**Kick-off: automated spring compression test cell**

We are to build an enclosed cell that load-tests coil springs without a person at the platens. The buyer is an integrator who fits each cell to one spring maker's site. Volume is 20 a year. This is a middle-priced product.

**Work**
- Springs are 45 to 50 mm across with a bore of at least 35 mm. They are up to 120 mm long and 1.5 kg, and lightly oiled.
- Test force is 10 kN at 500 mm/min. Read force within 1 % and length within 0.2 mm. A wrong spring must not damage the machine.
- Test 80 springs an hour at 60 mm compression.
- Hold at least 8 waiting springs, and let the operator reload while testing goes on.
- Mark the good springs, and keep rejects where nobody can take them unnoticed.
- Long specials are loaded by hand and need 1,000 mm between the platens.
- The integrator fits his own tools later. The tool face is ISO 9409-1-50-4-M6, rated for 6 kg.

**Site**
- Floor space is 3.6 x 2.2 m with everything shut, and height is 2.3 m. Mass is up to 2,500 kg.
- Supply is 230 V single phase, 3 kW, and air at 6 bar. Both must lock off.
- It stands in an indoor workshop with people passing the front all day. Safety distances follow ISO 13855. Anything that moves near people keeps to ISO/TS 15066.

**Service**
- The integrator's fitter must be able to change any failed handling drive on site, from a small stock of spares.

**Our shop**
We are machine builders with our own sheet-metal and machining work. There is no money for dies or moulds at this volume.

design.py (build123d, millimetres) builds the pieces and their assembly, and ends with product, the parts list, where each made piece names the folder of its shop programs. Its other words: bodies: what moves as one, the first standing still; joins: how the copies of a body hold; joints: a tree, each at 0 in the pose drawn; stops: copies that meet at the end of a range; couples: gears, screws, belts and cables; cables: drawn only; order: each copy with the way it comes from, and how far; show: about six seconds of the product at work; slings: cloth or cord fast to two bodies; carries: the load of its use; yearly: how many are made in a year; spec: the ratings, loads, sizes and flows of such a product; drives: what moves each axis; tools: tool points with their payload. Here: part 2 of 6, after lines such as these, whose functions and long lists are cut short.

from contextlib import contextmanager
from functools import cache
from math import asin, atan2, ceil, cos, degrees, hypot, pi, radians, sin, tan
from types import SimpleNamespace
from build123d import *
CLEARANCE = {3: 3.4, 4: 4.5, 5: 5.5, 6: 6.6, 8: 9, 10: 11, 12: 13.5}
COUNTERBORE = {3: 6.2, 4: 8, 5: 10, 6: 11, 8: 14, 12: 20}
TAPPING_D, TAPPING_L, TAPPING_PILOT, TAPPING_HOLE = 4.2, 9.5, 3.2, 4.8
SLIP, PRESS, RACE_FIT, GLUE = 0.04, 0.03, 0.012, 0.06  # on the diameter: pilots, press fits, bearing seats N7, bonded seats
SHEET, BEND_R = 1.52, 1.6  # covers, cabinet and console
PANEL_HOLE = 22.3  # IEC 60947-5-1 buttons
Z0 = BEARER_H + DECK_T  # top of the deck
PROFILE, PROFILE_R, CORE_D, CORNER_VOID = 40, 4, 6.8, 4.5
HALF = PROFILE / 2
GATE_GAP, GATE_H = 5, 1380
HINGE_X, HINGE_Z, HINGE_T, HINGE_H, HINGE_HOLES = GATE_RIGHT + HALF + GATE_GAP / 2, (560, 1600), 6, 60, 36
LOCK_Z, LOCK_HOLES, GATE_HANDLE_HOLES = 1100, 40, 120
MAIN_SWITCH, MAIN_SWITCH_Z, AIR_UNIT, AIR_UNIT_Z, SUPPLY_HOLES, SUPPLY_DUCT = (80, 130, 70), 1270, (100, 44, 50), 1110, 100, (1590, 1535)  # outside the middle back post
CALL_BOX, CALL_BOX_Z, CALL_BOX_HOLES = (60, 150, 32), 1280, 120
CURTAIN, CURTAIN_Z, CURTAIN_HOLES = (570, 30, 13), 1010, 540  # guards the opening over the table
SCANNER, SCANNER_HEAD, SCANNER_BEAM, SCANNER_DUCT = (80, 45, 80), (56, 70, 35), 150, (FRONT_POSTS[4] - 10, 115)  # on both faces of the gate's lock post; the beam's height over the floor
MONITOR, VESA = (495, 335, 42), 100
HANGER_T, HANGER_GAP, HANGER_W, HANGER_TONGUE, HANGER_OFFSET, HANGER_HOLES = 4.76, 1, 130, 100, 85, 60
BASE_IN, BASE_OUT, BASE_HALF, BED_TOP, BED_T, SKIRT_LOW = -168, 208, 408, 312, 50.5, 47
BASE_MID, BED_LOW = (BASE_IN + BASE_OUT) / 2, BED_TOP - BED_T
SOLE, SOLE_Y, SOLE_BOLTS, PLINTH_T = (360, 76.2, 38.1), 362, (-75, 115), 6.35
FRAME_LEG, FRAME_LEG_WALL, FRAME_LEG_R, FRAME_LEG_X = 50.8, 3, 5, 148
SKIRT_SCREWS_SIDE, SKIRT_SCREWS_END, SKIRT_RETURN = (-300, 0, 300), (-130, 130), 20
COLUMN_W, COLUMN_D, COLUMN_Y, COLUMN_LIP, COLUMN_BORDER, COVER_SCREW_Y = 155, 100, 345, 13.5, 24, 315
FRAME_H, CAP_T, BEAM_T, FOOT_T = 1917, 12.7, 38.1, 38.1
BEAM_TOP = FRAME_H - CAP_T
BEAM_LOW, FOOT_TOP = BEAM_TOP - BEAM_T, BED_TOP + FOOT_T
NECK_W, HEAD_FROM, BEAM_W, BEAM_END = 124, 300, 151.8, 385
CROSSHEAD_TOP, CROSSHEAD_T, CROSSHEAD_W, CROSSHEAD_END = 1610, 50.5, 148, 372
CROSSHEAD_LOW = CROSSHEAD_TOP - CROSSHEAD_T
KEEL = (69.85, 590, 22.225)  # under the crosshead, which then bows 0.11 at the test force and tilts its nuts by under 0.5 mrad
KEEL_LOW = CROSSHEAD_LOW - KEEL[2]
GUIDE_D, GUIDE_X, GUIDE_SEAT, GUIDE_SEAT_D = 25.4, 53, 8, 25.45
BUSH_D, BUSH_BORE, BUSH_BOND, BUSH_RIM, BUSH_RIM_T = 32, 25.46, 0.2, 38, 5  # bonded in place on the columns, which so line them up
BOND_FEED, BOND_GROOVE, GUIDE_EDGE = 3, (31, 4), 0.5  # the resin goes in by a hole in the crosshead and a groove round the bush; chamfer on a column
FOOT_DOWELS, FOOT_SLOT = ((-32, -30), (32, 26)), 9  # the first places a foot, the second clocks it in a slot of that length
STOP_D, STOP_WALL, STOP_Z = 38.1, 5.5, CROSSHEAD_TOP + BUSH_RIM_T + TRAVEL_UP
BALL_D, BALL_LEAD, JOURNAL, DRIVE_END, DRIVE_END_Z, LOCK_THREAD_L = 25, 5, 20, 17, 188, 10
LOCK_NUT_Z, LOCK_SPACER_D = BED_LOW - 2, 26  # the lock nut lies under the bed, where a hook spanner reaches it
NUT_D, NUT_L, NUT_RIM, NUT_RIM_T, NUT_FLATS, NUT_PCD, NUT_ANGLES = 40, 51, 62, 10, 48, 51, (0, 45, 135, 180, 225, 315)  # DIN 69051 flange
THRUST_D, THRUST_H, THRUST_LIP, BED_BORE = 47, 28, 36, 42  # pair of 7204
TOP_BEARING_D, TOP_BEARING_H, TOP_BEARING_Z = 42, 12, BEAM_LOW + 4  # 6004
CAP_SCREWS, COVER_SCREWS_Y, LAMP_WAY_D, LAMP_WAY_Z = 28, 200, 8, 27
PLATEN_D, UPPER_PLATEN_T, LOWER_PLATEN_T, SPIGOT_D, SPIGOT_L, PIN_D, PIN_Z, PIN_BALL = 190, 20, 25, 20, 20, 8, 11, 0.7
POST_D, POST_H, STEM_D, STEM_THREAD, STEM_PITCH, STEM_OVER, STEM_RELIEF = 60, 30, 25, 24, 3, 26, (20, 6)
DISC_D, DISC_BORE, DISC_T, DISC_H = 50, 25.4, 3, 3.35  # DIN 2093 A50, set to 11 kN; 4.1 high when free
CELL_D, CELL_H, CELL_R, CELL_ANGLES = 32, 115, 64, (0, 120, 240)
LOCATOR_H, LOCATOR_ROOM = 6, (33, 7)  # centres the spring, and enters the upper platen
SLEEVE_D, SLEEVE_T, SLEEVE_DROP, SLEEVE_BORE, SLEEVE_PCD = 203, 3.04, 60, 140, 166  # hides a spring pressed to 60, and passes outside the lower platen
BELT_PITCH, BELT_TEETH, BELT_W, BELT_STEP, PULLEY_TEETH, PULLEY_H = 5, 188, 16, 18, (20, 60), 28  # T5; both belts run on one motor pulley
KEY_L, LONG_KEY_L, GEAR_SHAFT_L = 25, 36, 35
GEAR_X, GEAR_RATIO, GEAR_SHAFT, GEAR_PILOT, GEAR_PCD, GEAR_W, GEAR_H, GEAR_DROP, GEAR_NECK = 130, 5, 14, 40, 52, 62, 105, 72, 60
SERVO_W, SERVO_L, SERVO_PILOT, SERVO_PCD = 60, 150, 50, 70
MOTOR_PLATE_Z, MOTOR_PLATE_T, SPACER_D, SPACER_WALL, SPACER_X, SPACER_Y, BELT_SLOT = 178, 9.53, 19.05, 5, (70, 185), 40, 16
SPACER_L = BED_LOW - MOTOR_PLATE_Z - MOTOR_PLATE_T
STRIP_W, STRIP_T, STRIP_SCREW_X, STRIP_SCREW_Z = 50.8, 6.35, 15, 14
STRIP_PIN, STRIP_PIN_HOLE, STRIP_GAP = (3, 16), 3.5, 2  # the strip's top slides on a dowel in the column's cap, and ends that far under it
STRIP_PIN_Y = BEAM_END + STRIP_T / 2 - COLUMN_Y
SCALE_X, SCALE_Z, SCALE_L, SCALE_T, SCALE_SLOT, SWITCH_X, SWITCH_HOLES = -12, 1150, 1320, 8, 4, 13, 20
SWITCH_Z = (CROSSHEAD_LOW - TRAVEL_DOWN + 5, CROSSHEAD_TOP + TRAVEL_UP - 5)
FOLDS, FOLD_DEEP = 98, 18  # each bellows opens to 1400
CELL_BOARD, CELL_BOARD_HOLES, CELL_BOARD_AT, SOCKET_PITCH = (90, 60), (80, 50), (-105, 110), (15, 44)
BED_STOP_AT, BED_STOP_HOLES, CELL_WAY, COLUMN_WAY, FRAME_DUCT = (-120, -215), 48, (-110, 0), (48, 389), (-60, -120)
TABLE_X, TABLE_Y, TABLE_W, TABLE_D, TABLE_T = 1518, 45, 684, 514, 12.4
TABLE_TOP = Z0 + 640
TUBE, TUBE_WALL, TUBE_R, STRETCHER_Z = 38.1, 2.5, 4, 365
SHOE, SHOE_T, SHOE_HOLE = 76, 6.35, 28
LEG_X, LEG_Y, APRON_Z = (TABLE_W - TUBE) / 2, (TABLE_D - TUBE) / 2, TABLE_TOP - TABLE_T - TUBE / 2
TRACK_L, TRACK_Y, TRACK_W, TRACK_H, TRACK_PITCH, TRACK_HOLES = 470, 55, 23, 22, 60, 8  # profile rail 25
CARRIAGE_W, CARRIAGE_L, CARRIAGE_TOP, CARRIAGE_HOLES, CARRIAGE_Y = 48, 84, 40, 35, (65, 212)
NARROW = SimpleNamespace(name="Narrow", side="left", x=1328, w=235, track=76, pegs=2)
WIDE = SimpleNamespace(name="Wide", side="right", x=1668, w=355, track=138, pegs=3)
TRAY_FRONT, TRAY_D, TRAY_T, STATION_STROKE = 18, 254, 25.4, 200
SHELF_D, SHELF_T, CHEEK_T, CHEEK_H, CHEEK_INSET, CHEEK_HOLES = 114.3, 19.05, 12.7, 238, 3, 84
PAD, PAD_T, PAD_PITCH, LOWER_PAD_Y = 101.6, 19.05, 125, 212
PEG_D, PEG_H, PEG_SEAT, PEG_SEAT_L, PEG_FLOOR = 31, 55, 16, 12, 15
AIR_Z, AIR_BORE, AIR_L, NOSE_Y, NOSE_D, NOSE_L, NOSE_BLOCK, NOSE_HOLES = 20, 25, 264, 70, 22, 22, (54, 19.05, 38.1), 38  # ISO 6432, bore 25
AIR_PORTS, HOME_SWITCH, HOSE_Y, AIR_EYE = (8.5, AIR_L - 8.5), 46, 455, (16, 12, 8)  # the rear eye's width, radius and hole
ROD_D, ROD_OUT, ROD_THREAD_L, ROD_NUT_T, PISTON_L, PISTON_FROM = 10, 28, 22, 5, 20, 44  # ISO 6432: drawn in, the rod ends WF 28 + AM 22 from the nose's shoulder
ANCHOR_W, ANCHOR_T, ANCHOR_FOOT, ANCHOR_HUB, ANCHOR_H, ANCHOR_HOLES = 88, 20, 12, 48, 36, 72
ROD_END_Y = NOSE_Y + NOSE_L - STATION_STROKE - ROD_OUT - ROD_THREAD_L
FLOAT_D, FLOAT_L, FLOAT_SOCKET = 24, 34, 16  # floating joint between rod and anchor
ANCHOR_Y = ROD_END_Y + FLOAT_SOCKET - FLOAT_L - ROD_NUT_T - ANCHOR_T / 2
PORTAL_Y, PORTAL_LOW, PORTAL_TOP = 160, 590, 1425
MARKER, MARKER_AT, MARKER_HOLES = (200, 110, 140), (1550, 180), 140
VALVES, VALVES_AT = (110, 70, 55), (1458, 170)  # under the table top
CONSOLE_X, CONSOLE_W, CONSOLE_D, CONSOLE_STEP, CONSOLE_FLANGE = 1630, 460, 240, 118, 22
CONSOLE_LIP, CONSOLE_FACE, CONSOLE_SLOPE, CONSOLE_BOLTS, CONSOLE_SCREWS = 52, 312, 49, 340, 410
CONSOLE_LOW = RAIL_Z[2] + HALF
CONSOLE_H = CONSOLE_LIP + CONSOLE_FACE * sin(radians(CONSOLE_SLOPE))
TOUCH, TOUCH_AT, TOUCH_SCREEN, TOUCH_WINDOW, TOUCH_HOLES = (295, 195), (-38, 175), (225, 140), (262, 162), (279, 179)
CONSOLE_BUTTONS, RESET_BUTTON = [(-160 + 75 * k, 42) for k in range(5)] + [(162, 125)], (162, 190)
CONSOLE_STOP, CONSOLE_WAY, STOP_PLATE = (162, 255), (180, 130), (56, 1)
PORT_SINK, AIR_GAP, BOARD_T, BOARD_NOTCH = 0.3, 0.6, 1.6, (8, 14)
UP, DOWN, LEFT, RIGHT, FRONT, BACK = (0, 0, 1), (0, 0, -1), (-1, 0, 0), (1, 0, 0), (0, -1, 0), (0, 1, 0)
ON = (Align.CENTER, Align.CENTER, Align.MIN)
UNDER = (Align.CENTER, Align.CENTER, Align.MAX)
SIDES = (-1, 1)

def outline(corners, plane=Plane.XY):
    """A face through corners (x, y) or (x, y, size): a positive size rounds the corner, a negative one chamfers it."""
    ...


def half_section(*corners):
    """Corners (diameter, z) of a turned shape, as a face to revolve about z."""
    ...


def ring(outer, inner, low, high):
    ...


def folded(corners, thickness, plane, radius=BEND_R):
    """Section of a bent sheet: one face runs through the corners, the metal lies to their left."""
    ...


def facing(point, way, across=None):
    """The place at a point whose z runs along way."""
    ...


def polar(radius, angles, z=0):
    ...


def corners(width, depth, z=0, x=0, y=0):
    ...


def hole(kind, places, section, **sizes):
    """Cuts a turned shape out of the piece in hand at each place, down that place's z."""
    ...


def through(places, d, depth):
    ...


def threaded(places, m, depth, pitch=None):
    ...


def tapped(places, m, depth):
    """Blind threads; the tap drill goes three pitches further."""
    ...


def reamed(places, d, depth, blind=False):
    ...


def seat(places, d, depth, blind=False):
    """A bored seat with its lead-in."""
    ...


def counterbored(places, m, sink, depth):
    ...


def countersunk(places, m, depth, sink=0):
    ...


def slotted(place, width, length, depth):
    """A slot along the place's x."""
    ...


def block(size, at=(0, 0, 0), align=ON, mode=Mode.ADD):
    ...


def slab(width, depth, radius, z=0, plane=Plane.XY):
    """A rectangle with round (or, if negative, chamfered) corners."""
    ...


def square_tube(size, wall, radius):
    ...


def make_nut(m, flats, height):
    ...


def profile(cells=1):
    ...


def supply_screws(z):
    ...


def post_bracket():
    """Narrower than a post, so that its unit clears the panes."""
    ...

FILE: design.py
def make_main_switch_handle():
    with BuildPart() as knob:
        revolve(ring(56, 0, MAIN_SWITCH[2], MAIN_SWITCH[2] + 8), Axis.Z)
        extrude(slab(14, 50, 4, MAIN_SWITCH[2]), 28)
        through([facing((7, 16, MAIN_SWITCH[2] + 18), RIGHT)], 8, 14)  # for a padlock
    return knob.part


def make_air_unit():
    """Shut-off valve and filter regulator, side by side on their bracket."""
    width, height, depth = AIR_UNIT
    with BuildPart() as unit:
        extrude(post_bracket(), 6)
        block(AIR_UNIT, (0, 0, 6))
        with Locations(*[facing((k * (width / 2 - 20), height / 2, 6 + depth / 2), BACK) for k in SIDES]):  # knobs
            Cylinder(14, 24, align=ON)
        with Locations(facing((20 - width / 2, -height / 2, 6 + depth / 2), FRONT)):  # bowl
            Cylinder(17, 70, align=ON)
        through(supply_screws(6), CLEARANCE[6], 6)
    return unit.part


def make_area_scanner():
    """Its head stands on its case, toward +y, and sweeps level."""
    neck, crown, high = SCANNER_HEAD
    with BuildPart() as scanner:
        extrude(post_bracket(), 6)
        block(SCANNER, (0, -high / 2, 6))
        with Locations(facing((0, (SCANNER[1] - high) / 2, 6 + SCANNER[2] / 2), BACK)):
            add(Solid.revolve(half_section((0, 0), (neck, 0), (crown, high - 5), (crown, high, 2), (0, high)), 360, Axis.Z))
        through(supply_screws(6), CLEARANCE[6], 6)
    return scanner.part


def hinge_leaf(side):
    """One leaf of the gate hinge, about the pin; the fixed one lies on +x and carries the pin."""
    knuckle, reach = HINGE_H / 3, HALF + GATE_GAP / 2
    with BuildPart() as leaf:
        block((reach + 7, HINGE_T, HINGE_H), (side * (HINGE_T + 0.3 + (reach + 7) / 2), HINGE_T / 2, -HINGE_H / 2))
        for low, high in ((-HINGE_H / 2, -knuckle / 2), (knuckle / 2 + 0.2, HINGE_H / 2)) if side > 0 else ((-knuckle / 2, knuckle / 2),):
            block((HINGE_T + 1, HINGE_T - 0.5, high - low), (side * (HINGE_T + 1) / 2, (HINGE_T - 0.5) / 2, low))
            with Locations((0, 0, low)):
                Cylinder(HINGE_T - 0.2, high - low, align=ON)
        Cylinder(3 if side > 0 else 3.04, HINGE_H, mode=Mode.ADD if side > 0 else Mode.SUBTRACT)
        countersunk([facing((side * reach, 0, k * HINGE_HOLES / 2), FRONT) for k in SIDES], 6, HINGE_T)
    return leaf.part


def make_hinge_fixed_leaf():
    return hinge_leaf(1)


def make_hinge_moving_leaf():
    return hinge_leaf(-1)


def make_guard_lock():
    """Stands on the post's inner face and reaches over the gate's armature, toward +x."""
    with BuildPart() as lock:
        block((30, 90, 6))
        block((PROFILE + GATE_GAP + 30, 90, 24), ((PROFILE + GATE_GAP) / 2, 0, 6))
        counterbored([(0, k * LOCK_HOLES / 2, 30) for k in SIDES], 6, 20, 30)
    return lock.part


def make_guard_armature():
    with BuildPart() as plate:
        extrude(slab(30, 70, 3), 6)
        countersunk([(0, k * LOCK_HOLES / 2, 6) for k in SIDES], 6, 6)
    return plate.part


def make_call_box():
    with BuildPart() as box:
        extrude(slab(*CALL_BOX[:2], 5), CALL_BOX[2])
        chamfer(box.faces().sort_by(Axis.Z)[-1].edges(), 2)
        with Locations(*[(0, k * 24, CALL_BOX[2]) for k in SIDES]):
            Cylinder(9, 3, align=ON)
        counterbored([(0, k * CALL_BOX_HOLES / 2, CALL_BOX[2]) for k in SIDES], 6, CALL_BOX[2] - 6, CALL_BOX[2])
    return box.part


def make_light_curtain():
    with BuildPart() as curtain:
        block(CURTAIN)
        block((CURTAIN[0] - 10, 6, 0.5), (0, -10, CURTAIN[2]), UNDER, Mode.SUBTRACT)  # window
        counterbored([(k * CURTAIN_HOLES / 2, 0, CURTAIN[2]) for k in SIDES], 6, CURTAIN[2] - 6, CURTAIN[2])
    return curtain.part


def make_monitor_case():
    """Its back, with the VESA 100 threads, lies on z = 0."""
    with BuildPart() as case:
        extrude(slab(*MONITOR[:2], 4), MONITOR[2])
        block((MONITOR[0] - 16, MONITOR[1] - 16, 3), (0, 0, MONITOR[2]), UNDER, Mode.SUBTRACT)
        through([facing(p, DOWN) for p in corners(VESA, VESA)], 4, 9)
    return case.part


def make_monitor_screen():
    with BuildPart() as screen:
        block((MONITOR[0] - 19, MONITOR[1] - 19, 2.5), (0, 0, MONITOR[2] - 3))
    return screen.part


def make_monitor_hanger():
    """An angle whose tongue lies on a rail; the rail's front top edge runs along x."""
    drop = HALF + VESA + 14
    with BuildPart() as hanger:
        extrude(folded([(-HANGER_GAP, -drop), (-HANGER_GAP, 0), (PROFILE - 2, 0)], HANGER_T, Plane.YZ, HANGER_T), HANGER_TONGUE / 2, both=True)
        extrude(outline([(-HANGER_OFFSET + i * HANGER_W / 2, z, 5 * (i < 0)) for i, z in ((-1, -drop), (1, -drop), (1, -10), (-1, -10))], Plane.XZ.offset(HANGER_GAP)), HANGER_T)
        extrude(slab(10, PROFILE, 3).moved(Pos(0, 13 + HALF)), HANGER_T, mode=Mode.SUBTRACT)  # passes a wire of the mesh
        through([(k * HANGER_HOLES / 2, HALF, HANGER_T) for k in SIDES], CLEARANCE[6], HANGER_T)
        through([facing((x - HANGER_OFFSET, -HANGER_GAP, z - HALF - VESA / 2), BACK) for x, z, _ in corners(VESA, VESA)], CLEARANCE[4], HANGER_T)
    return hanger.part


# ======== Load frame

def guide_places(z=0):
    return corners(2 * GUIDE_X, 2 * COLUMN_Y, z)


def skirt_screws(off):
    """Places of one skirt's screws on the bed's side, about the bed's middle."""
    return [facing(((BASE_OUT - BASE_IN) / 2 + off, y, BED_TOP - BED_T / 2), RIGHT) for y in SKIRT_SCREWS_SIDE]


def end_panel_screws(off):
    return [facing((x, BASE_HALF + off, BED_TOP - BED_T / 2), BACK) for x in SKIRT_SCREWS_END]


def foot_dowels(z):
    return [(k * x, k * (y + COLUMN_Y), z) for k in SIDES for x, y in FOOT_DOWELS]


def make_frame_sole():
    with BuildPart() as sole:
        Box(*SOLE, align=ON)
        through([(x - BASE_MID, 0, SOLE[2]) for x in SOLE_BOLTS], CLEARANCE[12], SOLE[2])
    return sole.part


def make_frame_plinth():
    """Joins the soles, and keeps fingers from the belts."""
    with BuildPart() as bar:
        Box(PLINTH_T, 2 * SOLE_Y - SOLE[1], SOLE[2], align=ON)
    return bar.part


def make_frame_leg():
    with BuildPart() as leg:
        extrude(square_tube(FRAME_LEG, FRAME_LEG_WALL, FRAME_LEG_R), BED_LOW - SOLE[2])
        through([facing((FRAME_LEG / 2, 0, 40), RIGHT)], 4.5, FRAME_LEG_WALL)  # vent for welding
    return leg.part


def make_bed():
    with BuildPart() as bed:
        extrude(Pos(BASE_MID, 0) * slab(BASE_OUT - BASE_IN, 2 * BASE_HALF, 3), BED_T)
        through([(0, k * COLUMN_Y, BED_T) for k in SIDES], BED_BORE, BED_T)
        through(guide_places(BED_T), CLEARANCE[12], BED_T)
        through(polar(CELL_R, CELL_ANGLES, BED_T), CLEARANCE[8], BED_T)
        through([(*CELL_WAY, BED_T), (*BED_STOP_AT, BED_T)], 18, BED_T)
        through([(COLUMN_WAY[0], k * COLUMN_WAY[1], BED_T) for k in SIDES], 10, BED_T)
        tapped([(BED_STOP_AT[0], BED_STOP_AT[1] + k * BED_STOP_HOLES / 2, BED_T) for k in SIDES], 4, 12)
        tapped([facing((x, k * SPACER_Y, 0), DOWN) for x in SPACER_X for k in SIDES], 8, 24)
        tapped([facing(p, DOWN) for p in corners(*CELL_BOARD_HOLES, 0, *CELL_BOARD_AT)], 3, 8)
        tapped([Pos(BASE_MID, 0, -BED_LOW) * Rot(0, 0, turn) * p for turn in (0, 180) for p in skirt_screws(0) + end_panel_screws(0)], 5, 11)
        reamed(foot_dowels(BED_T), 7.98, 12, blind=True)
    return bed.part


def make_frame_skirt():
    """It comes off sideways, whatever stands at the frame's ends."""
    half = (BASE_OUT - BASE_IN) / 2
    with BuildPart() as skirt:
        extrude(folded([(half - SKIRT_RETURN, BASE_HALF), (half, BASE_HALF), (half, -BASE_HALF), (half - SKIRT_RETURN, -BASE_HALF)], SHEET, Plane.XY.offset(SKIRT_LOW)), BED_TOP - SKIRT_LOW)
        through(skirt_screws(SHEET), CLEARANCE[5], SHEET)
    return skirt.part


def make_frame_end_panel():
    with BuildPart() as panel:
        block((BASE_OUT - BASE_IN - 2 * SKIRT_RETURN - 2, SHEET, BED_TOP - SKIRT_LOW), (0, BASE_HALF + SHEET / 2, SKIRT_LOW))
        through(end_panel_screws(SHEET), CLEARANCE[5], SHEET)
    return panel.part


def make_column_foot():
    """Seats two guide columns and the screw's bearing pair; about the screw, +y outward."""
    first, second = (Vector(*at) for at in FOOT_DOWELS)
    with BuildPart() as foot:
        extrude(outline([(-BEAM_W / 2, HEAD_FROM - COLUMN_Y), (BEAM_W / 2, HEAD_FROM - COLUMN_Y), (BEAM_W / 2, BEAM_END - COLUMN_Y), (-BEAM_W / 2, BEAM_END - COLUMN_Y)]), FOOT_T)
        through([facing((0, 0, 0), DOWN)], THRUST_LIP, FOOT_T)
        seat([facing((0, 0, 0), DOWN)], THRUST_D, THRUST_H, blind=True)
        guide_seats([Pos(k * GUIDE_X, 0, FOOT_T) for k in SIDES], FOOT_T)
        reamed([facing(first, DOWN)], 8.02, 13, blind=True)
        slotted(facing(second, DOWN, second - first), 8 + SLIP, FOOT_SLOT, 13)
        tapped([facing((k * BEAM_W / 2, COVER_SCREW_Y - COLUMN_Y, FOOT_T / 2), (k, 0, 0)) for k in SIDES], 5, 11)
        tapped([facing((k * STRIP_SCREW_X, BEAM_END - COLUMN_Y, STRIP_SCREW_Z), BACK) for k in SIDES], 5, 9)
    return foot.part


def guide_seats(places, depth):
    through(places, CLEARANCE[12], depth)
    seat(places, GUIDE_SEAT_D, GUIDE_SEAT, blind=True)


def make_guide_column():
    """Both ends seat, so they are ground square, and a frame's four columns to one length within 0.02."""
    length = BEAM_LOW - FOOT_TOP + 2 * GUIDE_SEAT
    with BuildPart() as column:
        revolve(half_section((0, 0), (GUIDE_D, 0, -GUIDE_EDGE), (GUIDE_D, length, -GUIDE_EDGE), (0, length)), Axis.Z)
        tapped([facing((0, 0, 0), DOWN), Pos(0, 0, length)], 12, 28)
    return column.part


def yoke(width, end):
    """Outline of crosshead and top beam: a neck between the columns, a head inside each."""
    quarter = [(NECK_W / 2, HEAD_FROM, 7), (width / 2, HEAD_FROM, 3), (width / 2, end, 3)]  # the inside corner takes the cutter's radius
    half = quarter + [(-x, y, r) for x, y, r in quarter[::-1]]
    return outline(half + [(-x, -y, r) for x, y, r in half])


def make_crosshead():
    with BuildPart() as head:
        extrude(yoke(CROSSHEAD_W, CROSSHEAD_END), CROSSHEAD_T)
        through(guide_places(CROSSHEAD_T), BUSH_D, CROSSHEAD_T)
        through([facing((i * CROSSHEAD_W / 2, k * COLUMN_Y, CROSSHEAD_T / 2), (i, 0, 0)) for i in SIDES for k in SIDES], BOND_FEED, (CROSSHEAD_W - BUSH_D) / 2 - GUIDE_X + 1)
        through([(0, k * COLUMN_Y, CROSSHEAD_T) for k in SIDES], NUT_D + 0.5, CROSSHEAD_T)
        seat([(0, 0, CROSSHEAD_T)], STEM_D, CROSSHEAD_T)
        tapped([(x, y + k * COLUMN_Y, z) for k in SIDES for x, y, z in polar(NUT_PCD / 2, NUT_ANGLES, CROSSHEAD_T)], 6, 17)
    return head.part


def make_crosshead_keel():
    with BuildPart() as keel:
        block(KEEL)
        seat([facing((0, 0, 0), DOWN)], STEM_D, KEEL[2])
    return keel.part


def cap_screws(z):
    return [(k * CAP_SCREWS, k * CAP_SCREWS, z) for k in SIDES]


def make_top_beam():
    with BuildPart() as beam:
        extrude(yoke(BEAM_W, BEAM_END), BEAM_T)
        seat([facing((0, k * COLUMN_Y, 0), DOWN) for k in SIDES], TOP_BEARING_D + RACE_FIT, BEAM_T)
        guide_seats([facing(p, DOWN) for p in guide_places()], BEAM_T)
        counterbored(guide_places(BEAM_T), 12, 13, BEAM_T)
        tapped([(x, y + k * COLUMN_Y, z) for k in SIDES for x, y, z in cap_screws(BEAM_T)] + [(0, k * COVER_SCREWS_Y, BEAM_T) for k in SIDES], 5, 10)
        tapped([facing((i * BEAM_W / 2, k * COVER_SCREW_Y, BEAM_T / 2), (i, 0, 0)) for i in SIDES for k in SIDES], 5, 11)
        through([facing((0, -BEAM_END, LAMP_WAY_Z), FRONT)], LAMP_WAY_D + 0.5, BEAM_END - COLUMN_Y)
    return beam.part


def make_guide_bush():
    with BuildPart() as bush:
        revolve(half_section((BUSH_BORE, -CROSSHEAD_T, -0.5), (BUSH_D - BUSH_BOND, -CROSSHEAD_T, -0.8), (BUSH_D - BUSH_BOND, 0), (BUSH_RIM, 0), (BUSH_RIM, BUSH_RIM_T, -0.5), (BUSH_BORE, BUSH_RIM_T, -0.5)), Axis.Z)
        revolve(ring(BUSH_D, BOND_GROOVE[0], -(CROSSHEAD_T + BOND_GROOVE[1]) / 2, -(CROSSHEAD_T - BOND_GROOVE[1]) / 2), Axis.Z, mode=Mode.SUBTRACT)
    return bush.part


def make_stop_sleeve():
    """Lies against the top beam; the set screw bears only its weight."""
    with BuildPart() as sleeve:
        revolve(ring(STOP_D, STOP_D - 2 * STOP_WALL, 0, BEAM_LOW - STOP_Z), Axis.Z)
        threaded([facing((STOP_D / 2, 0, 20), RIGHT)], 5, STOP_WALL + 2)
    return sleeve.part


def keyway(diameter, low, length):
    """A DIN 6885 keyway, 5 wide, toward +x."""
    extrude(slab(5, length, 2.499, diameter / 2 - 3, Plane.YZ).moved(Pos(0, 0, low + length / 2)), 4, mode=Mode.SUBTRACT)


def make_key(length):
    with BuildPart() as key:
        extrude(slab(5, length, 2.499, 0, Plane.YZ), 5)
    return key.part


def make_ball_screw():
    """Drawn without its ball track"""
    shoulder, top = BED_TOP + THRUST_H, TOP_BEARING_Z
    with BuildPart() as screw:
        revolve(half_section((0, DRIVE_END_Z), (DRIVE_END, DRIVE_END_Z, -0.5), (DRIVE_END, LOCK_NUT_Z - LOCK_THREAD_L), (JOURNAL, LOCK_NUT_Z - LOCK_THREAD_L, -0.5), (JOURNAL, shoulder), (BALL_D, shoulder),
                             (BALL_D, top), (JOURNAL, top), (JOURNAL, top + TOP_BEARING_H + 2, -0.5), (0, top + TOP_BEARING_H + 2)), Axis.Z)
        keyway(DRIVE_END, DRIVE_END_Z + (PULLEY_H + BELT_STEP - LONG_KEY_L) / 2, LONG_KEY_L)
    return screw.part


def make_ball_nut():
    with BuildPart() as nut:
        revolve(half_section((BALL_D + 0.4, NUT_RIM_T - NUT_L), (NUT_D, NUT_RIM_T - NUT_L, -0.8), (NUT_D, 0), (NUT_RIM, 0), (NUT_RIM, NUT_RIM_T), (BALL_D + 0.4, NUT_RIM_T)), Axis.Z)
        Box(NUT_RIM + 2, NUT_FLATS, 3 * NUT_L, mode=Mode.INTERSECT)
        through(polar(NUT_PCD / 2, NUT_ANGLES, NUT_RIM_T), CLEARANCE[6], NUT_RIM_T)
    return nut.part


def make_screw_lock_nut():
    with BuildPart() as nut:
        revolve(half_section((JOURNAL, -6), (32, -6), (32, -2), (26, 0), (JOURNAL, 0)), Axis.Z)
        with PolarLocations(16, 4):
            Box(4, 4, 14, mode=Mode.SUBTRACT)
    return nut.part


def make_bearing_spacer():
    """Reaches through the bed from the lock nut to the bearings' inner rings."""
    with BuildPart() as spacer:
        revolve(half_section((JOURNAL + 0.1, 0, -0.3), (LOCK_SPACER_D, 0, -0.3), (LOCK_SPACER_D, BED_TOP - LOCK_NUT_Z, -0.3), (JOURNAL + 0.1, BED_TOP - LOCK_NUT_Z, -0.3)), Axis.Z)
    return spacer.part


def pitch_radius(teeth):
    return teeth * BELT_PITCH / (2 * pi)


def belt_geometry():
    """Pitch radii, distance of the shafts, lean of the runs, length of a run and of the large pulley's wrap."""
    (small, large), span = map(pitch_radius, PULLEY_TEETH), hypot(GEAR_X, COLUMN_Y)
    lean = asin((small - large) / span)
    return small, large, span, lean, span * cos(lean), large * (pi - 2 * lean)


def belt_path(s, out):
    """The point s along the belt from the top of the small pulley, out from the pitch line; the large pulley lies on +x."""
    small, large, span, lean, run, wrap = belt_geometry()
    if s < run:
        return (small + out) * sin(lean) + s * cos(lean), (small + out) * cos(lean) - s * sin(lean)
    if s < run + wrap:
        angle = pi / 2 - lean - (s - run) / large
        return span + (large + out) * cos(angle), (large + out) * sin(angle)
    if s < 2 * run + wrap:
        s -= run + wrap
        return span + (large + out) * sin(lean) - s * cos(lean), -(large + out) * cos(lean) - s * sin(lean)
    angle = lean - pi / 2 - (s - 2 * run - wrap) / small
    return (small + out) * cos(angle), (small + out) * sin(angle)


def belt_teeth():
    """Where the teeth lie along the belt: one is in the groove over the motor pulley's key."""
    small, _, _, lean, run, wrap = belt_geometry()
    first = (2 * run + wrap + small * (lean - pi / 2 + atan2(COLUMN_Y, -GEAR_X))) % BELT_PITCH
    return [first + k * BELT_PITCH for k in range(BELT_TEETH)]


def make_toothed_belt():
    small, large, span, _, run, _ = belt_geometry()
    tooth = [(-1.2, -0.36), (-0.75, -1.6), (0.75, -1.6), (1.2, -0.36)]
    a, b = belt_path(0, 0.7), belt_path(run, 0.7)
    with BuildPart() as belt:
        with BuildLine() as back:
            Line(a, b)
            ThreePointArc(b, (span + large + 0.7, 0), (b[0], -b[1]))
            Line((b[0], -b[1]), (a[0], -a[1]))
            ThreePointArc((a[0], -a[1]), (-small - 0.7, 0), a)
        teeth = Wire.make_polygon([belt_path(middle + s, out) for middle in belt_teeth() for s, out in tooth])
        extrude(Face(back.wire(), [teeth]), BELT_W / 2, dir=UP, both=True)
    return belt.part


def pulley(teeth, bore, hub, height):
    """A flanged T5 pulley with keyway and set screw; a groove lies on +x."""
    tip = pitch_radius(teeth) - 0.42
    with BuildPart() as wheel:
        revolve(half_section((bore, 0), (hub, 0), (hub, 8), (2 * tip + 5, 8), (2 * tip + 5, 9.5), (2 * tip, 9.5), (2 * tip, height - 1.5), (2 * tip + 5, height - 1.5), (2 * tip + 5, height), (bore, height)), Axis.Z)
        with BuildSketch(Plane.XY.offset(9.5)):
            with PolarLocations(tip, teeth):
                Polygon((0.2, 1.65), (-1.8, 0.9), (-1.8, -0.9), (0.2, -1.65), align=None)
        extrude(amount=height - 11, mode=Mode.SUBTRACT)
        block((bore / 2 + 2.3, 5, height), (bore / 4 + 1.15, 0, 0), mode=Mode.SUBTRACT)
        through([facing((0, hub / 2, 4), BACK)], 4, hub / 2)
    return wheel.part


def make_motor_pulley():
    return pulley(PULLEY_TEETH[0], GEAR_SHAFT, 26, PULLEY_H + BELT_STEP)


def make_screw_pulley():
    return pulley(PULLEY_TEETH[1], DRIVE_END, 40, PULLEY_H)


def make_motor_plate():
    """About the gearbox's output; the slots tension both belts."""
    with BuildPart() as plate:
        extrude(Pos(sum(SPACER_X) / 2 - GEAR_X, 0) * slab(SPACER_X[1] - SPACER_X[0] + 40, 2 * SPACER_Y + 34, 8), MOTOR_PLATE_T)
        with BuildSketch():
            with Locations(*[(x - GEAR_X, k * SPACER_Y) for x in SPACER_X for k in SIDES]):
                SlotCenterToCenter(BELT_SLOT, CLEARANCE[8])
            Circle(GEAR_PILOT / 2 + 0.2)
        extrude(amount=MOTOR_PLATE_T, mode=Mode.SUBTRACT)
        through(polar(GEAR_PCD / 2, range(45, 360, 90), MOTOR_PLATE_T), CLEARANCE[5], MOTOR_PLATE_T)
    return plate.part


def make_motor_spacer():
    with BuildPart() as spacer:
        revolve(ring(SPACER_D, SPACER_D - 2 * SPACER_WALL, 0, SPACER_L), Axis.Z)
    return spacer.part


def gear_input():
    """The gearbox's input face, in its own coordinates."""
    return facing((0, -GEAR_NECK, -GEAR_DROP), FRONT, RIGHT)


def make_gearbox_case():
    with BuildPart() as case:
        extrude(slab(GEAR_W, GEAR_W, -6), -GEAR_H)
        Cylinder(GEAR_PILOT / 2, 3, align=ON)
        extrude(slab(SERVO_W, SERVO_W, -3, 0, Plane(gear_input())), -GEAR_NECK)
        through([(0, 0, 3)], 20.1, GEAR_DROP + 13)
        through([gear_input()], 24.1, GEAR_NECK - 10)
        through([gear_input()], SERVO_PILOT, 4)
        through(polar(GEAR_PCD / 2, range(45, 360, 90)), 5, 12)
        through([gear_input() * Pos(p) for p in polar(SERVO_PCD / 2, range(45, 360, 90))], 4, 12)
    return case.part


def make_gearbox_output():
    with BuildPart() as shaft:
        revolve(half_section((0, -GEAR_DROP - 10), (20, -GEAR_DROP - 10), (20, 5), (GEAR_SHAFT, 5), (GEAR_SHAFT, GEAR_SHAFT_L, -0.5), (0, GEAR_SHAFT_L)), Axis.Z)
        keyway(GEAR_SHAFT, GEAR_SHAFT_L - 2.5 - KEY_L, KEY_L)
    return shaft.part


def make_gearbox_input():
    with BuildPart() as sleeve:
        revolve(half_section((0, 10.1 - GEAR_NECK), (24, 10.1 - GEAR_NECK), (24, -4.1), (GEAR_SHAFT, -4.1), (GEAR_SHAFT, -30), (0, -30)), Axis.Z)
        block((GEAR_SHAFT / 2 + 2.3, 5, 26), (GEAR_SHAFT / 4 + 1.15, 0, -30), mode=Mode.SUBTRACT)
    return sleeve.part


def make_servo_motor():
    """Flange on z = 0, body toward +z."""
    with BuildPart() as motor:
        extrude(slab(SERVO_W, SERVO_W, -3), 8)
        extrude(slab(SERVO_W, SERVO_W, -17.5, 8), SERVO_L - 8)
        Cylinder(SERVO_PILOT / 2, 3, align=UNDER)
        for z in (70, 120):  # power and encoder sockets
            block((12, 22, 24), (-SERVO_W / 2 - 6, 0, z))
        through(polar(SERVO_PCD / 2, range(45, 360, 90), 8), CLEARANCE[4], 8)
        through([facing((0, 0, -3), DOWN)], GEAR_SHAFT + 0.1, 23)
        revolve(ring(30.1, 0, 20, 100), Axis.Z, mode=Mode.SUBTRACT)
    return motor.part


def make_servo_rotor():
    with BuildPart() as rotor:
        revolve(half_section((0, -30), (GEAR_SHAFT, -30, -0.5), (GEAR_SHAFT, 20.05), (30, 20.05), (30, 99.95), (0, 99.95)), Axis.Z)
        keyway(GEAR_SHAFT, -16 - KEY_L / 2, KEY_L)
    return rotor.part


def make_load_cell():
    with BuildPart() as cell:
        revolve(half_section((0, 0), (CELL_D - 6, 0), (CELL_D - 6, 4), (CELL_D, 4), (CELL_D, CELL_H - 4), (CELL_D - 6, CELL_H - 4), (CELL_D - 6, CELL_H), (0, CELL_H)), Axis.Z)
        with Locations(facing((0, 0, 30), LEFT)):  # cable gland
            Cylinder(5, CELL_D / 2 + 8, align=ON)
        through([facing((0, 0, 0), DOWN), Pos(0, 0, CELL_H)], 8, 16)
    return cell.part


def make_lower_platen():
    with BuildPart() as platen:
        revolve(half_section((0, 0), (PLATEN_D, 0, -1), (PLATEN_D, LOWER_PLATEN_T, -1), (PEG_SEAT, LOWER_PLATEN_T, -0.5), (PEG_SEAT, LOWER_PLATEN_T - PEG_SEAT_L - 0.5, 0.6), (0, LOWER_PLATEN_T - PEG_SEAT_L - 0.5)), Axis.Z)
        threaded([(0, 0, LOWER_PLATEN_T)], 8, LOWER_PLATEN_T)
        countersunk(polar(CELL_R, CELL_ANGLES, LOWER_PLATEN_T), 8, LOWER_PLATEN_T, PORT_SINK)
    return platen.part


def make_locator():
    with BuildPart() as locator:
        revolve(half_section((0, -PEG_SEAT_L), (PEG_SEAT - SLIP, -PEG_SEAT_L, -0.5), (PEG_SEAT - SLIP, 0), (PEG_D, 0, -0.5), (PEG_D, LOCATOR_H, -3), (0, LOCATOR_H)), Axis.Z)
        countersunk([(0, 0, LOCATOR_H)], 8, LOCATOR_H + PEG_SEAT_L, PORT_SINK)
    return locator.part


def make_upper_platen():
    recess, floor = LOCATOR_ROOM[0], LOCATOR_ROOM[1] - UPPER_PLATEN_T
    with BuildPart() as platen:
        revolve(half_section((0, floor), (recess, floor, 0.6), (recess, -UPPER_PLATEN_T, -0.5), (PLATEN_D, -UPPER_PLATEN_T, -1), (PLATEN_D, 0, -1), (SPIGOT_D - SLIP, 0, 0.8), (SPIGOT_D - SLIP, SPIGOT_L, -1), (0, SPIGOT_L)), Axis.Z)
        through([facing((SPIGOT_D / 2, 0, PIN_Z - PIN_BALL), RIGHT)], PIN_D + 2 * PIN_BALL + 0.1, SPIGOT_D)  # passes the pin's ball; the pin bears only the weight of platen and sleeve, on the hole's top
        tapped(sleeve_screws(0), 5, 9)
    return platen.part


def sleeve_screws(z):
    return polar(SLEEVE_PCD / 2, range(45, 360, 90), z)


def make_platen_sleeve():
    """Rolled from sheet; it hangs from its collar round the upper platen, whose top lies on z = 0."""
    with BuildPart() as sleeve:
        revolve(ring(SLEEVE_D, SLEEVE_D - 2 * SLEEVE_T, -UPPER_PLATEN_T - SLEEVE_DROP, 0), Axis.Z)
    return sleeve.part


def make_sleeve_collar():
    with BuildPart() as collar:
        revolve(ring(SLEEVE_D, SLEEVE_BORE, 0, SLEEVE_T), Axis.Z)
        through(sleeve_screws(SLEEVE_T), CLEARANCE[5], SLEEVE_T)
    return collar.part


def make_overload_post():
    """Carries the upper platen, and slides up through the crosshead when the disc springs yield."""
    thread, (neck, wide) = POST_H + 2 * DISC_H + CROSSHEAD_TOP - KEEL_LOW - 1, STEM_RELIEF
    with BuildPart() as post:
        revolve(half_section((0, SPIGOT_L + 2), (SPIGOT_D, SPIGOT_L + 2), (SPIGOT_D, 0, -1), (POST_D, 0, -1), (POST_D, POST_H, -1), (STEM_D - SLIP, POST_H), (STEM_D - SLIP, thread - wide, -0.4), (neck, thread - wide), (neck, thread),
                             (STEM_THREAD, thread), (STEM_THREAD, thread + STEM_OVER, -2), (0, thread + STEM_OVER)), Axis.Z)
        reamed([facing((POST_D / 2, 0, PIN_Z), RIGHT)], PIN_D + 0.1, POST_D)
    return post.part


def make_platen_pin():
    """Its shoulder bears on z = 0, and its sprung ball looks along x."""
    with BuildPart() as pin:
        revolve(half_section((0, -POST_D - 8.5), (PIN_D, -POST_D - 8.5, -1.2), (PIN_D, 0), (12, 0, -0.3), (12, 2.5, -0.3), (PIN_D, 2.5), (PIN_D, 11.5, 0.8), (0, 11.5)), Axis.Z)
        for k in SIDES:
            block((4, PIN_D, 9), (4 * k, 0, 2.5), mode=Mode.SUBTRACT)
        through([facing((2, 0, 8.6), RIGHT)], 2.8, 4)
        with Locations((PIN_D / 2 - 0.85, 0, -POST_D - 1.5)):
            Sphere(1.5)
    return pin.part


def make_platen_pin_ring():
    with BuildPart() as pull:
        with Locations(facing((0, 0, 20.2), FRONT)):
            Torus(11.6, 0.9)
    return pull.part


def make_disc_spring():
    with BuildPart() as disc:
        revolve(half_section((DISC_BORE, DISC_H - DISC_T), (DISC_D, 0), (DISC_D, DISC_T), (DISC_BORE, DISC_H)), Axis.Z)
    return disc.part


def make_column_cover():
    """One side of a column, about the screw, +y outward; upside down it is the other side."""
    w, d = COLUMN_W / 2, COLUMN_D / 2
    with BuildPart() as cover:
        extrude(folded([(w - COLUMN_LIP, -d), (w, -d), (w, d), (w - COLUMN_BORDER, d)], SHEET, Plane.XY), BEAM_TOP - BED_TOP)
        through([facing((w, COVER_SCREW_Y - COLUMN_Y, z), RIGHT) for z in (FOOT_T / 2, BEAM_TOP - BED_TOP - BEAM_T / 2)], CLEARANCE[5], SHEET)
    return cover.part


def make_column_panel():
    """Lies behind the covers' outer borders."""
    with BuildPart() as panel:
        block((COLUMN_W - COLUMN_BORDER, SHEET, BEAM_TOP - BED_TOP), (0, COLUMN_D / 2 - 1.5 * SHEET, 0))
    return panel.part


def column_cap(lamp):
    with BuildPart() as cap:
        extrude(slab(COLUMN_W, COLUMN_D, 1), CAP_T)
        countersunk(cap_screws(CAP_T), 5, CAP_T)
        if lamp:
            threaded([(0, 0, CAP_T)], 12, CAP_T)
        else:
            reamed([facing((0, STRIP_PIN_Y, 0), DOWN)], STRIP_PIN[0] - 0.02, STRIP_PIN[1] / 2, blind=True)
    return cap.part


def make_column_cap():
    return column_cap(False)


def make_lamp_cap():
    return column_cap(True)


def make_beam_cover():
    with BuildPart() as cover:
        extrude(slab(COLUMN_W, 2 * COLUMN_Y - COLUMN_D - 1, 1), CAP_T)
        countersunk([(0, k * COVER_SCREWS_Y, CAP_T) for k in SIDES], 5, CAP_T)
    return cover.part

def make_lamp_body():
    with BuildPart() as lamp:
        revolve(half_section((6, -12), (12, -12), (12, 0), (66, 0), (66, 3), (48, 3), (48, 52, -3), (0, 52), (0, 20), (6, 20)), Axis.Z)
    return lamp.part


def make_lamp_lens():
    with BuildPart() as lens:
        revolve(half_section((0, 52), (28, 52), (28, 88, 5), (0, 88)), Axis.Z)
    return lens.part


def bellows(length):
    zigzag = [((FOLD_DEEP - 1) * (k % 2), 1 + (length - 2) * k / FOLDS) for k in range(FOLDS + 1)]
    with BuildPart() as cover:
        extrude(outline(zigzag + [(y + 1, z) for y, z in zigzag[::-1]], Plane.YZ), NECK_W / 2, both=True)
        for z in (0, length - 1):  # end plates
            block((NECK_W, FOLD_DEEP, 1), (0, FOLD_DEEP / 2, z))
    return cover.part


def make_lower_bellows():
    return bellows(CROSSHEAD_LOW - FOOT_TOP)


def make_upper_bellows():
    return bellows(BEAM_LOW - CROSSHEAD_TOP)


def strip_screws(y):
    return [facing((k * STRIP_SCREW_X, y, BED_TOP + STRIP_SCREW_Z), BACK) for k in SIDES]


def make_sensor_strip():
    """Screwed to the column's foot only, so that it grows freely as it warms."""
    top = BEAM_TOP - STRIP_GAP
    with BuildPart() as strip:
        block((STRIP_W, STRIP_T, top - BED_TOP), (0, STRIP_T / 2, BED_TOP))
        countersunk(strip_screws(STRIP_T), 5, STRIP_T)
        reamed([(0, STRIP_T / 2, top)], STRIP_PIN_HOLE, STRIP_PIN[1] / 2, blind=True)
        threaded([facing((SCALE_X, 0, SCALE_Z + k * (SCALE_L / 2 - 10)), FRONT) for k in SIDES], 4, STRIP_T)
        threaded([facing((SWITCH_X, 0, z + k * SWITCH_HOLES / 2), FRONT) for z in SWITCH_Z for k in SIDES], 3, STRIP_T)
    return strip.part


def make_position_sensor():
    near, far = (facing((0, k * (SCALE_L / 2 - 10), SCALE_T), UP, BACK) for k in SIDES)
    with BuildPart() as sensor:
        block((22, SCALE_L, SCALE_T))
        counterbored([near], 4, 4, SCALE_T)
        for width, depth in ((COUNTERBORE[4], 4), (CLEARANCE[4], SCALE_T)):
            slotted(far, width, width + SCALE_SLOT, depth)
    return sensor.part


def make_position_magnet():
    with BuildPart() as magnet:
        block((20, 20, 3))
    return magnet.part


def make_limit_switch():
    with BuildPart() as switch:
        block((18, 32, 10))
        counterbored([(0, k * SWITCH_HOLES / 2, 10) for k in SIDES], 3, 3.5, 10)
    return switch.part


def make_stop_station():
    with BuildPart() as box:
        extrude(slab(62, 62, 5), 44)
        counterbored([(0, k * BED_STOP_HOLES / 2, 44) for k in SIDES], 4, 38, 44)
        through([facing((0, 0, 0), DOWN)], 16, 30)
    return box.part


def make_stop_station_head():
    with BuildPart() as head:
        revolve(half_section((0, 44), (22, 44), (22, 58), (36, 58), (36, 70, 6), (0, 70)), Axis.Z)
    return head.part


def cell_socket(k):
    """The board's sockets stand in two rows."""
    return SOCKET_PITCH[0] * (k % 5 - 2), SOCKET_PITCH[1] * (k // 5 - 0.5)


def make_load_cell_board():
    with BuildPart() as board:
        extrude(slab(*CELL_BOARD, 2), BOARD_T)
        through(corners(*CELL_BOARD_HOLES, BOARD_T), 3.2, BOARD_T)
    return board.part


# ======== Table, stations and portal

def table_tube(length):
    """A tube that lies along x."""
    with BuildPart() as tube:
        extrude(Plane.YZ.offset(-length / 2) * square_tube(TUBE, TUBE_WALL, TUBE_R), length)
        through([facing((0, 0, -TUBE / 2), DOWN)], 4.5, TUBE_WALL)  # vent for welding
    return tube.part


def make_table_shoe():
    with BuildPart() as shoe:
        extrude(slab(SHOE, SHOE, 3), SHOE_T)
        through([(k * SHOE_HOLE, k * SHOE_HOLE, SHOE_T) for k in SIDES], CLEARANCE[6], SHOE_T)
        through([(0, 0, SHOE_T)], 10, SHOE_T)  # vent for welding
    return shoe.part


def make_table_leg():
    with BuildPart() as leg:
        extrude(square_tube(TUBE, TUBE_WALL, TUBE_R), TABLE_TOP - TABLE_T - Z0 - SHOE_T)
    return leg.part


def make_long_table_tube():
    return table_tube(2 * LEG_X - TUBE)


def make_side_stretcher():
    return table_tube(2 * LEG_Y - TUBE)


def make_side_apron():
    """Solid, since a portal leg is screwed to it."""
    with BuildPart() as apron:
        Box(2 * LEG_Y - TUBE, TUBE, TUBE)
        threaded([facing((PORTAL_Y - TABLE_Y + k * HALF, TUBE / 2, 0), BACK) for k in SIDES], 8, TUBE)
    return apron.part


def track_holes(z):
    return [(0, TRACK_PITCH * (k - (TRACK_HOLES - 1) / 2), z) for k in range(TRACK_HOLES)]


def under_table(at):
    return facing((*at, TABLE_TOP - TABLE_T), DOWN, RIGHT)


def make_table_top():
    with BuildPart() as top:
        extrude(slab(TABLE_W, TABLE_D, TUBE_R), -TABLE_T)
        for s in (NARROW, WIDE):
            threaded([(s.x + k * s.track - TABLE_X, y + TRACK_Y - TABLE_Y, 0) for k in SIDES for _, y, _ in track_holes(0)], 6, TABLE_T)
            threaded([(s.x + k * ANCHOR_HOLES / 2 - TABLE_X, ANCHOR_Y - TABLE_Y, 0) for k in SIDES], 6, TABLE_T)
        tapped([Pos(-TABLE_X, -TABLE_Y, -TABLE_TOP) * under_table(VALVES_AT) * Pos(p) for p in lug_screws(VALVES, 0)], 4, 7.2)
    return top.part


def track_section(play):
    half = [(TRACK_W / 2, 0), (TRACK_W / 2, 7), (8.3, 10), (8.3, 14), (TRACK_W / 2, 17), (TRACK_W / 2, TRACK_H - 1), (TRACK_W / 2 - 1, TRACK_H)]
    half = [(x + play, z + play * (z > 20) - play * (z == 17) + play * (z == 7)) for x, z in half]
    return outline(half + [(-x, z) for x, z in half[::-1]], Plane.XZ)


def make_profile_rail():
    with BuildPart() as track:
        extrude(track_section(0), TRACK_L / 2, both=True)
        counterbored(track_holes(TRACK_H), 6, 9, TRACK_H)
    return track.part


def make_carriage():
    with BuildPart() as carriage:
        block((CARRIAGE_W, CARRIAGE_L - 24, CARRIAGE_TOP - 5.5), (0, 0, 5.5))
        block((CARRIAGE_W - 2, CARRIAGE_L, CARRIAGE_TOP - 7.5), (0, 0, 6))  # end caps with seals
        extrude(track_section(0.04), CARRIAGE_L, both=True, mode=Mode.SUBTRACT)
        through(corners(CARRIAGE_HOLES, CARRIAGE_HOLES, CARRIAGE_TOP), 6, 10)
    return carriage.part


def carriage_screws(s, z):
    return [p for k in SIDES for y in CARRIAGE_Y for p in corners(CARRIAGE_HOLES, CARRIAGE_HOLES, z, k * s.track, y)]


def nose_screws(z):
    return [(k * NOSE_HOLES / 2, NOSE_Y + NOSE_L - NOSE_BLOCK[1] / 2, z) for k in SIDES]


def cheek_screws(s, z):
    return corners(s.w - CHEEK_T - 2 * CHEEK_INSET, CHEEK_HOLES, z, 0, TRAY_FRONT + SHELF_D / 2)


def peg_places(s, y, z):
    return [(PAD_PITCH * (k - (s.pegs - 1) / 2), y, z) for k in range(s.pegs)]


def tray(s):
    with BuildPart() as plate:
        block((s.w, TRAY_D, TRAY_T), (0, TRAY_FRONT + TRAY_D / 2, 0))
        counterbored(carriage_screws(s, TRAY_T) + nose_screws(TRAY_T), 6, 8, TRAY_T)
        counterbored([facing(p, DOWN) for p in cheek_screws(s, 0)], 6, 8, TRAY_T)
        threaded(peg_places(s, LOWER_PAD_Y, TRAY_T), 8, TRAY_T)
    return plate.part


def make_narrow_tray():
    return tray(NARROW)


def make_wide_tray():
    return tray(WIDE)


def shelf(s):
    with BuildPart() as plate:
        block((s.w, SHELF_D, SHELF_T), (0, TRAY_FRONT + SHELF_D / 2, 0))
        counterbored(cheek_screws(s, SHELF_T), 6, 8, SHELF_T)
        threaded(peg_places(s, TRAY_FRONT + SHELF_D / 2, SHELF_T), 8, SHELF_T)
    return plate.part


def make_narrow_shelf():
    return shelf(NARROW)


def make_wide_shelf():
    return shelf(WIDE)


def make_cheek():
    with BuildPart() as cheek:
        Box(CHEEK_T, SHELF_D, CHEEK_H, align=ON)
        tapped([place for k in SIDES for place in (facing((0, k * CHEEK_HOLES / 2, 0), DOWN), Pos(0, k * CHEEK_HOLES / 2, CHEEK_H))], 6, 16)
    return cheek.part


def make_peg_pad():
    with BuildPart() as pad:
        Box(PAD, PAD, PAD_T, align=ON)
        seat([(0, 0, PAD_T)], PEG_SEAT, PAD_T)
    return pad.part


def make_peg():
    with BuildPart() as peg:
        revolve(half_section((CLEARANCE[8], -PEG_SEAT_L), (PEG_SEAT - SLIP, -PEG_SEAT_L, -0.5), (PEG_SEAT - SLIP, 0), (PEG_D, 0, -0.5), (PEG_D, PEG_H, -4), (COUNTERBORE[8], PEG_H), (COUNTERBORE[8], PEG_FLOOR),
                             (CLEARANCE[8], PEG_FLOOR)), Axis.Z)
    return peg.part


def make_nose_block():
    """Hangs under the tray and takes the cylinder's M22 x 1.5 nose."""
    with BuildPart() as nose:
        Box(*NOSE_BLOCK, align=UNDER)
        threaded([facing((0, NOSE_BLOCK[1] / 2, AIR_Z - CARRIAGE_TOP), BACK)], NOSE_D, NOSE_BLOCK[1], 1.5)
        tapped([(k * NOSE_HOLES / 2, 0, 0) for k in SIDES], 6, 12)
    return nose.part


def make_air_cylinder_barrel():
    """The nose's shoulder lies on z = 0, the rod leaves toward +z."""
    floor = NOSE_L - PISTON_FROM - PISTON_L - STATION_STROKE
    with BuildPart() as barrel:
        revolve(half_section((ROD_D + 0.06, NOSE_L), (NOSE_D, NOSE_L, -1), (NOSE_D, 0), (30, 0), (30, -22), (26.5, -22), (26.5, 22 - AIR_L), (30, 22 - AIR_L), (30, -AIR_L), (0, -AIR_L),
                             (0, floor), (AIR_BORE + 0.06, floor), (AIR_BORE + 0.06, NOSE_L - PISTON_FROM), (ROD_D + 0.06, NOSE_L - PISTON_FROM)), Axis.Z)
        for k, z in zip(SIDES, AIR_PORTS):  # banjo fittings with throttles
            with Locations(facing((k * 14, 0, -z), (k, 0, 0))):
                Cylinder(6, 17, align=ON)
        block((6, 6, 20), (0, 16, -HOME_SWITCH))
        width, radius, pivot = AIR_EYE
        extrude(outline([(-radius, -AIR_L), (radius, -AIR_L), (radius, -AIR_L - 2 * radius, radius - 1), (-radius, -AIR_L - 2 * radius, radius - 1)], Plane.YZ), width / 2, both=True)
        through([facing((width / 2, 0, -AIR_L - radius), RIGHT)], pivot, width)
    return barrel.part


def make_air_cylinder_rod():
    """Drawn run out."""
    piston, end = NOSE_L - PISTON_FROM, NOSE_Y + NOSE_L - ROD_END_Y
    with BuildPart() as rod:
        revolve(half_section((0, piston - PISTON_L), (AIR_BORE, piston - PISTON_L), (AIR_BORE, piston), (ROD_D, piston), (ROD_D, end, -0.8), (0, end)), Axis.Z)
    return rod.part


def make_rod_nut():
    return make_nut(ROD_D, 17, ROD_NUT_T)


def make_floating_joint():
    """Its stud's collar bears on z = 0, and the rod screws into its far end; the ball between them is left out"""
    end = ROD_NUT_T + FLOAT_L
    with BuildPart() as joint:
        revolve(half_section((0, -ANCHOR_T), (ROD_D, -ANCHOR_T, -0.8), (ROD_D, ROD_NUT_T), (FLOAT_D, ROD_NUT_T, -1), (FLOAT_D, end, -1), (ROD_D, end), (ROD_D, end - FLOAT_SOCKET - 2), (0, end - FLOAT_SOCKET - 2)), Axis.Z)
        add(make_rod_nut())
    return joint.part


def make_valve_island():
    return lugged(VALVES)


def make_rod_anchor():
    half = [(ANCHOR_W / 2, 0, 0), (ANCHOR_W / 2, ANCHOR_FOOT, -1), (ANCHOR_HUB / 2, ANCHOR_FOOT, 5), (ANCHOR_HUB / 2, ANCHOR_H, -1)]
    with BuildPart() as anchor:
        extrude(outline(half + [(-x, z, r) for x, z, r in half[::-1]], Plane.XZ), ANCHOR_T / 2, both=True)
        threaded([facing((0, ANCHOR_T / 2, AIR_Z), BACK)], ROD_D, ANCHOR_T, 1.25)
        through([(k * ANCHOR_HOLES / 2, 0, ANCHOR_FOOT) for k in SIDES], CLEARANCE[6], ANCHOR_FOOT)
    return anchor.part


def make_portal_leg():
    length = PORTAL_TOP - PROFILE - PORTAL_LOW
    with BuildPart() as leg:
        extrude(profile(2), length)
        threaded([(0, k * HALF, length) for k in SIDES], 8, 24)
        through([facing((HALF, k * HALF, APRON_Z - PORTAL_LOW), RIGHT) for k in SIDES], CLEARANCE[8], PROFILE)
    return leg.part


def make_portal_beam():
    length = TABLE_W + 2 * PROFILE
    with BuildPart() as beam:
        extrude(Plane((0, 0, 0), x_dir=UP, z_dir=RIGHT).offset(-length / 2) * profile(2), length)
        through(corners(length - PROFILE, PROFILE, HALF), CLEARANCE[8], PROFILE)
    return beam.part


def marker_screws(z):
    return [(k * MARKER_HOLES / 2, PORTAL_Y + HALF - MARKER_AT[1], z) for k in SIDES]


def make_marking_head():
    """Hangs under z = 0; its stylus points down."""
    with BuildPart() as head:
        extrude(slab(*MARKER[:2], 14), -MARKER[2])
        revolve(half_section((0, -MARKER[2] - 30), (4, -MARKER[2] - 26), (4, -MARKER[2] - 16), (22, -MARKER[2] - 16), (22, -MARKER[2]), (0, -MARKER[2])), Axis.Z)
        counterbored([facing(p, DOWN) for p in marker_screws(-MARKER[2])], 6, MARKER[2] - 6, MARKER[2])
    return head.part


# ======== Console, about the middle of its lower front edge

def console_slope():
    """The sloping face: x to the right, y up the slope from its lower edge."""
    return Pos(0, 0, CONSOLE_LIP) * Rot(CONSOLE_SLOPE, 0, 0)


def console_crest():
    return CONSOLE_FACE * cos(radians(CONSOLE_SLOPE)), CONSOLE_H


def console_back_screws(y):
    return [facing((k * CONSOLE_SCREWS / 2, y, z), BACK) for k in SIDES for z in (PORTAL_TOP - CONSOLE_LOW + CONSOLE_FLANGE / 2 + 2, CONSOLE_H - CONSOLE_FLANGE / 2 - 2)]


def make_console_face():
    path = [(CONSOLE_D, CONSOLE_H - CONSOLE_FLANGE), (CONSOLE_D, CONSOLE_H), console_crest(), (0, CONSOLE_LIP), (0, SHEET)]
    with BuildPart() as face:
        extrude(folded(path, SHEET, Plane.YZ), CONSOLE_W / 2 - SHEET, both=True)
        extrude(slab(*TOUCH_WINDOW, 2, 0, Plane(console_slope() * Pos(*TOUCH_AT))), -SHEET, mode=Mode.SUBTRACT)
        through([console_slope() * Pos(p) for p in corners(*TOUCH_HOLES, 0, *TOUCH_AT)], TAPPING_PILOT, SHEET)
        through([console_slope() * Pos(*p) for p in (*CONSOLE_BUTTONS, RESET_BUTTON, CONSOLE_STOP)], PANEL_HOLE, SHEET)
        through(console_back_screws(CONSOLE_D)[1::2], TAPPING_PILOT, SHEET)
    return face.part


def make_console_floor():
    ledge = PORTAL_TOP - CONSOLE_LOW
    with BuildPart() as floor:
        extrude(folded([(0, 0), (CONSOLE_STEP, 0), (CONSOLE_STEP, ledge), (CONSOLE_D, ledge), (CONSOLE_D, ledge + CONSOLE_FLANGE)], SHEET, Plane.YZ), CONSOLE_W / 2 - SHEET, both=True)
        through([(k * CONSOLE_BOLTS / 2, HALF, SHEET) for k in SIDES], 8.7, SHEET)
        through(console_back_screws(CONSOLE_D)[::2], TAPPING_PILOT, SHEET)
    return floor.part


def make_console_side():
    ledge = PORTAL_TOP - CONSOLE_LOW
    edge = [(0, 0), (CONSOLE_STEP, 0, 3), (CONSOLE_STEP, ledge, 1.6), (CONSOLE_D, ledge, 3), (CONSOLE_D, CONSOLE_H, 3), (*console_crest(), 3), (0, CONSOLE_LIP, 3)]
    with BuildPart() as side:
        extrude(outline(edge, Plane.YZ), SHEET / 2, both=True)
    return side.part


def make_console_back():
    ledge = PORTAL_TOP - CONSOLE_LOW
    with BuildPart() as back:
        extrude(outline([(i * CONSOLE_W / 2, z, 2) for i, z in ((-1, ledge + 3), (1, ledge + 3), (1, CONSOLE_H - 3), (-1, CONSOLE_H - 3))], Plane.XZ), -SHEET)
        through(console_back_screws(SHEET), TAPPING_HOLE, SHEET)
        through([facing((k * CONSOLE_WAY[0], SHEET, CONSOLE_WAY[1]), BACK) for k in SIDES], 20.3, SHEET)
    return back.part


def make_grommet():
    """For a hole of 20 in sheet; the sheet lies from z = 0 down."""
    with BuildPart() as grommet:
        revolve(half_section((15, 2.5), (26, 2.5, 1), (26, 0), (20.3, 0), (20.3, -SHEET), (21.5, -SHEET), (19, -SHEET - 3), (15, -SHEET - 3)), Axis.Z)
    return grommet.part


def make_touch_panel():
    with BuildPart() as panel:
        extrude(slab(*TOUCH, 5), 7)
        extrude(slab(TOUCH_WINDOW[0] - 2, TOUCH_WINDOW[1] - 2, 2), -36)
        block((*TOUCH_SCREEN, 2), (0, 0, 7), UNDER, Mode.SUBTRACT)
        hole("moulded", corners(*TOUCH_HOLES, 7), [(9, 0), (9, -4), (TAPPING_HOLE, -4), (TAPPING_HOLE, -7), (0, -7)])
    return panel.part


def make_touch_screen():
    with BuildPart() as screen:
        block((TOUCH_SCREEN[0] - 3, TOUCH_SCREEN[1] - 3, 1.5), (0, 0, 5))
    return screen.part


def make_push_button():
    with BuildPart() as button:
        revolve(half_section((0, -16), (22, -16), (22, 0), (29.5, 0), (29.5, 9, -1.5), (23, 9), (23, 11, 1), (0, 11)), Axis.Z)
    return button.part


def make_stop_button():
    with BuildPart() as button:
        revolve(half_section((0, -16), (22, -16), (22, 0), (29.5, 0), (29.5, 11), (22, 11), (22, 18), (40, 18), (40, 30, 7), (0, 30)), Axis.Z)
    return button.part


def make_stop_plate():
    with BuildPart() as plate:
        extrude(slab(STOP_PLATE[0], STOP_PLATE[0], 3), STOP_PLATE[1])
        Hole(PANEL_HOLE / 2)
    return plate.part


def make_contact_block():
    """With its ring nut, which bears on z = 0."""
    with BuildPart() as contacts:
        Cylinder(14.5, 16, align=UNDER)
        block((30, 36, 30), (0, 0, -16), UNDER)
        through([(0, 0, 0)], 22, 17)
    return contacts.part
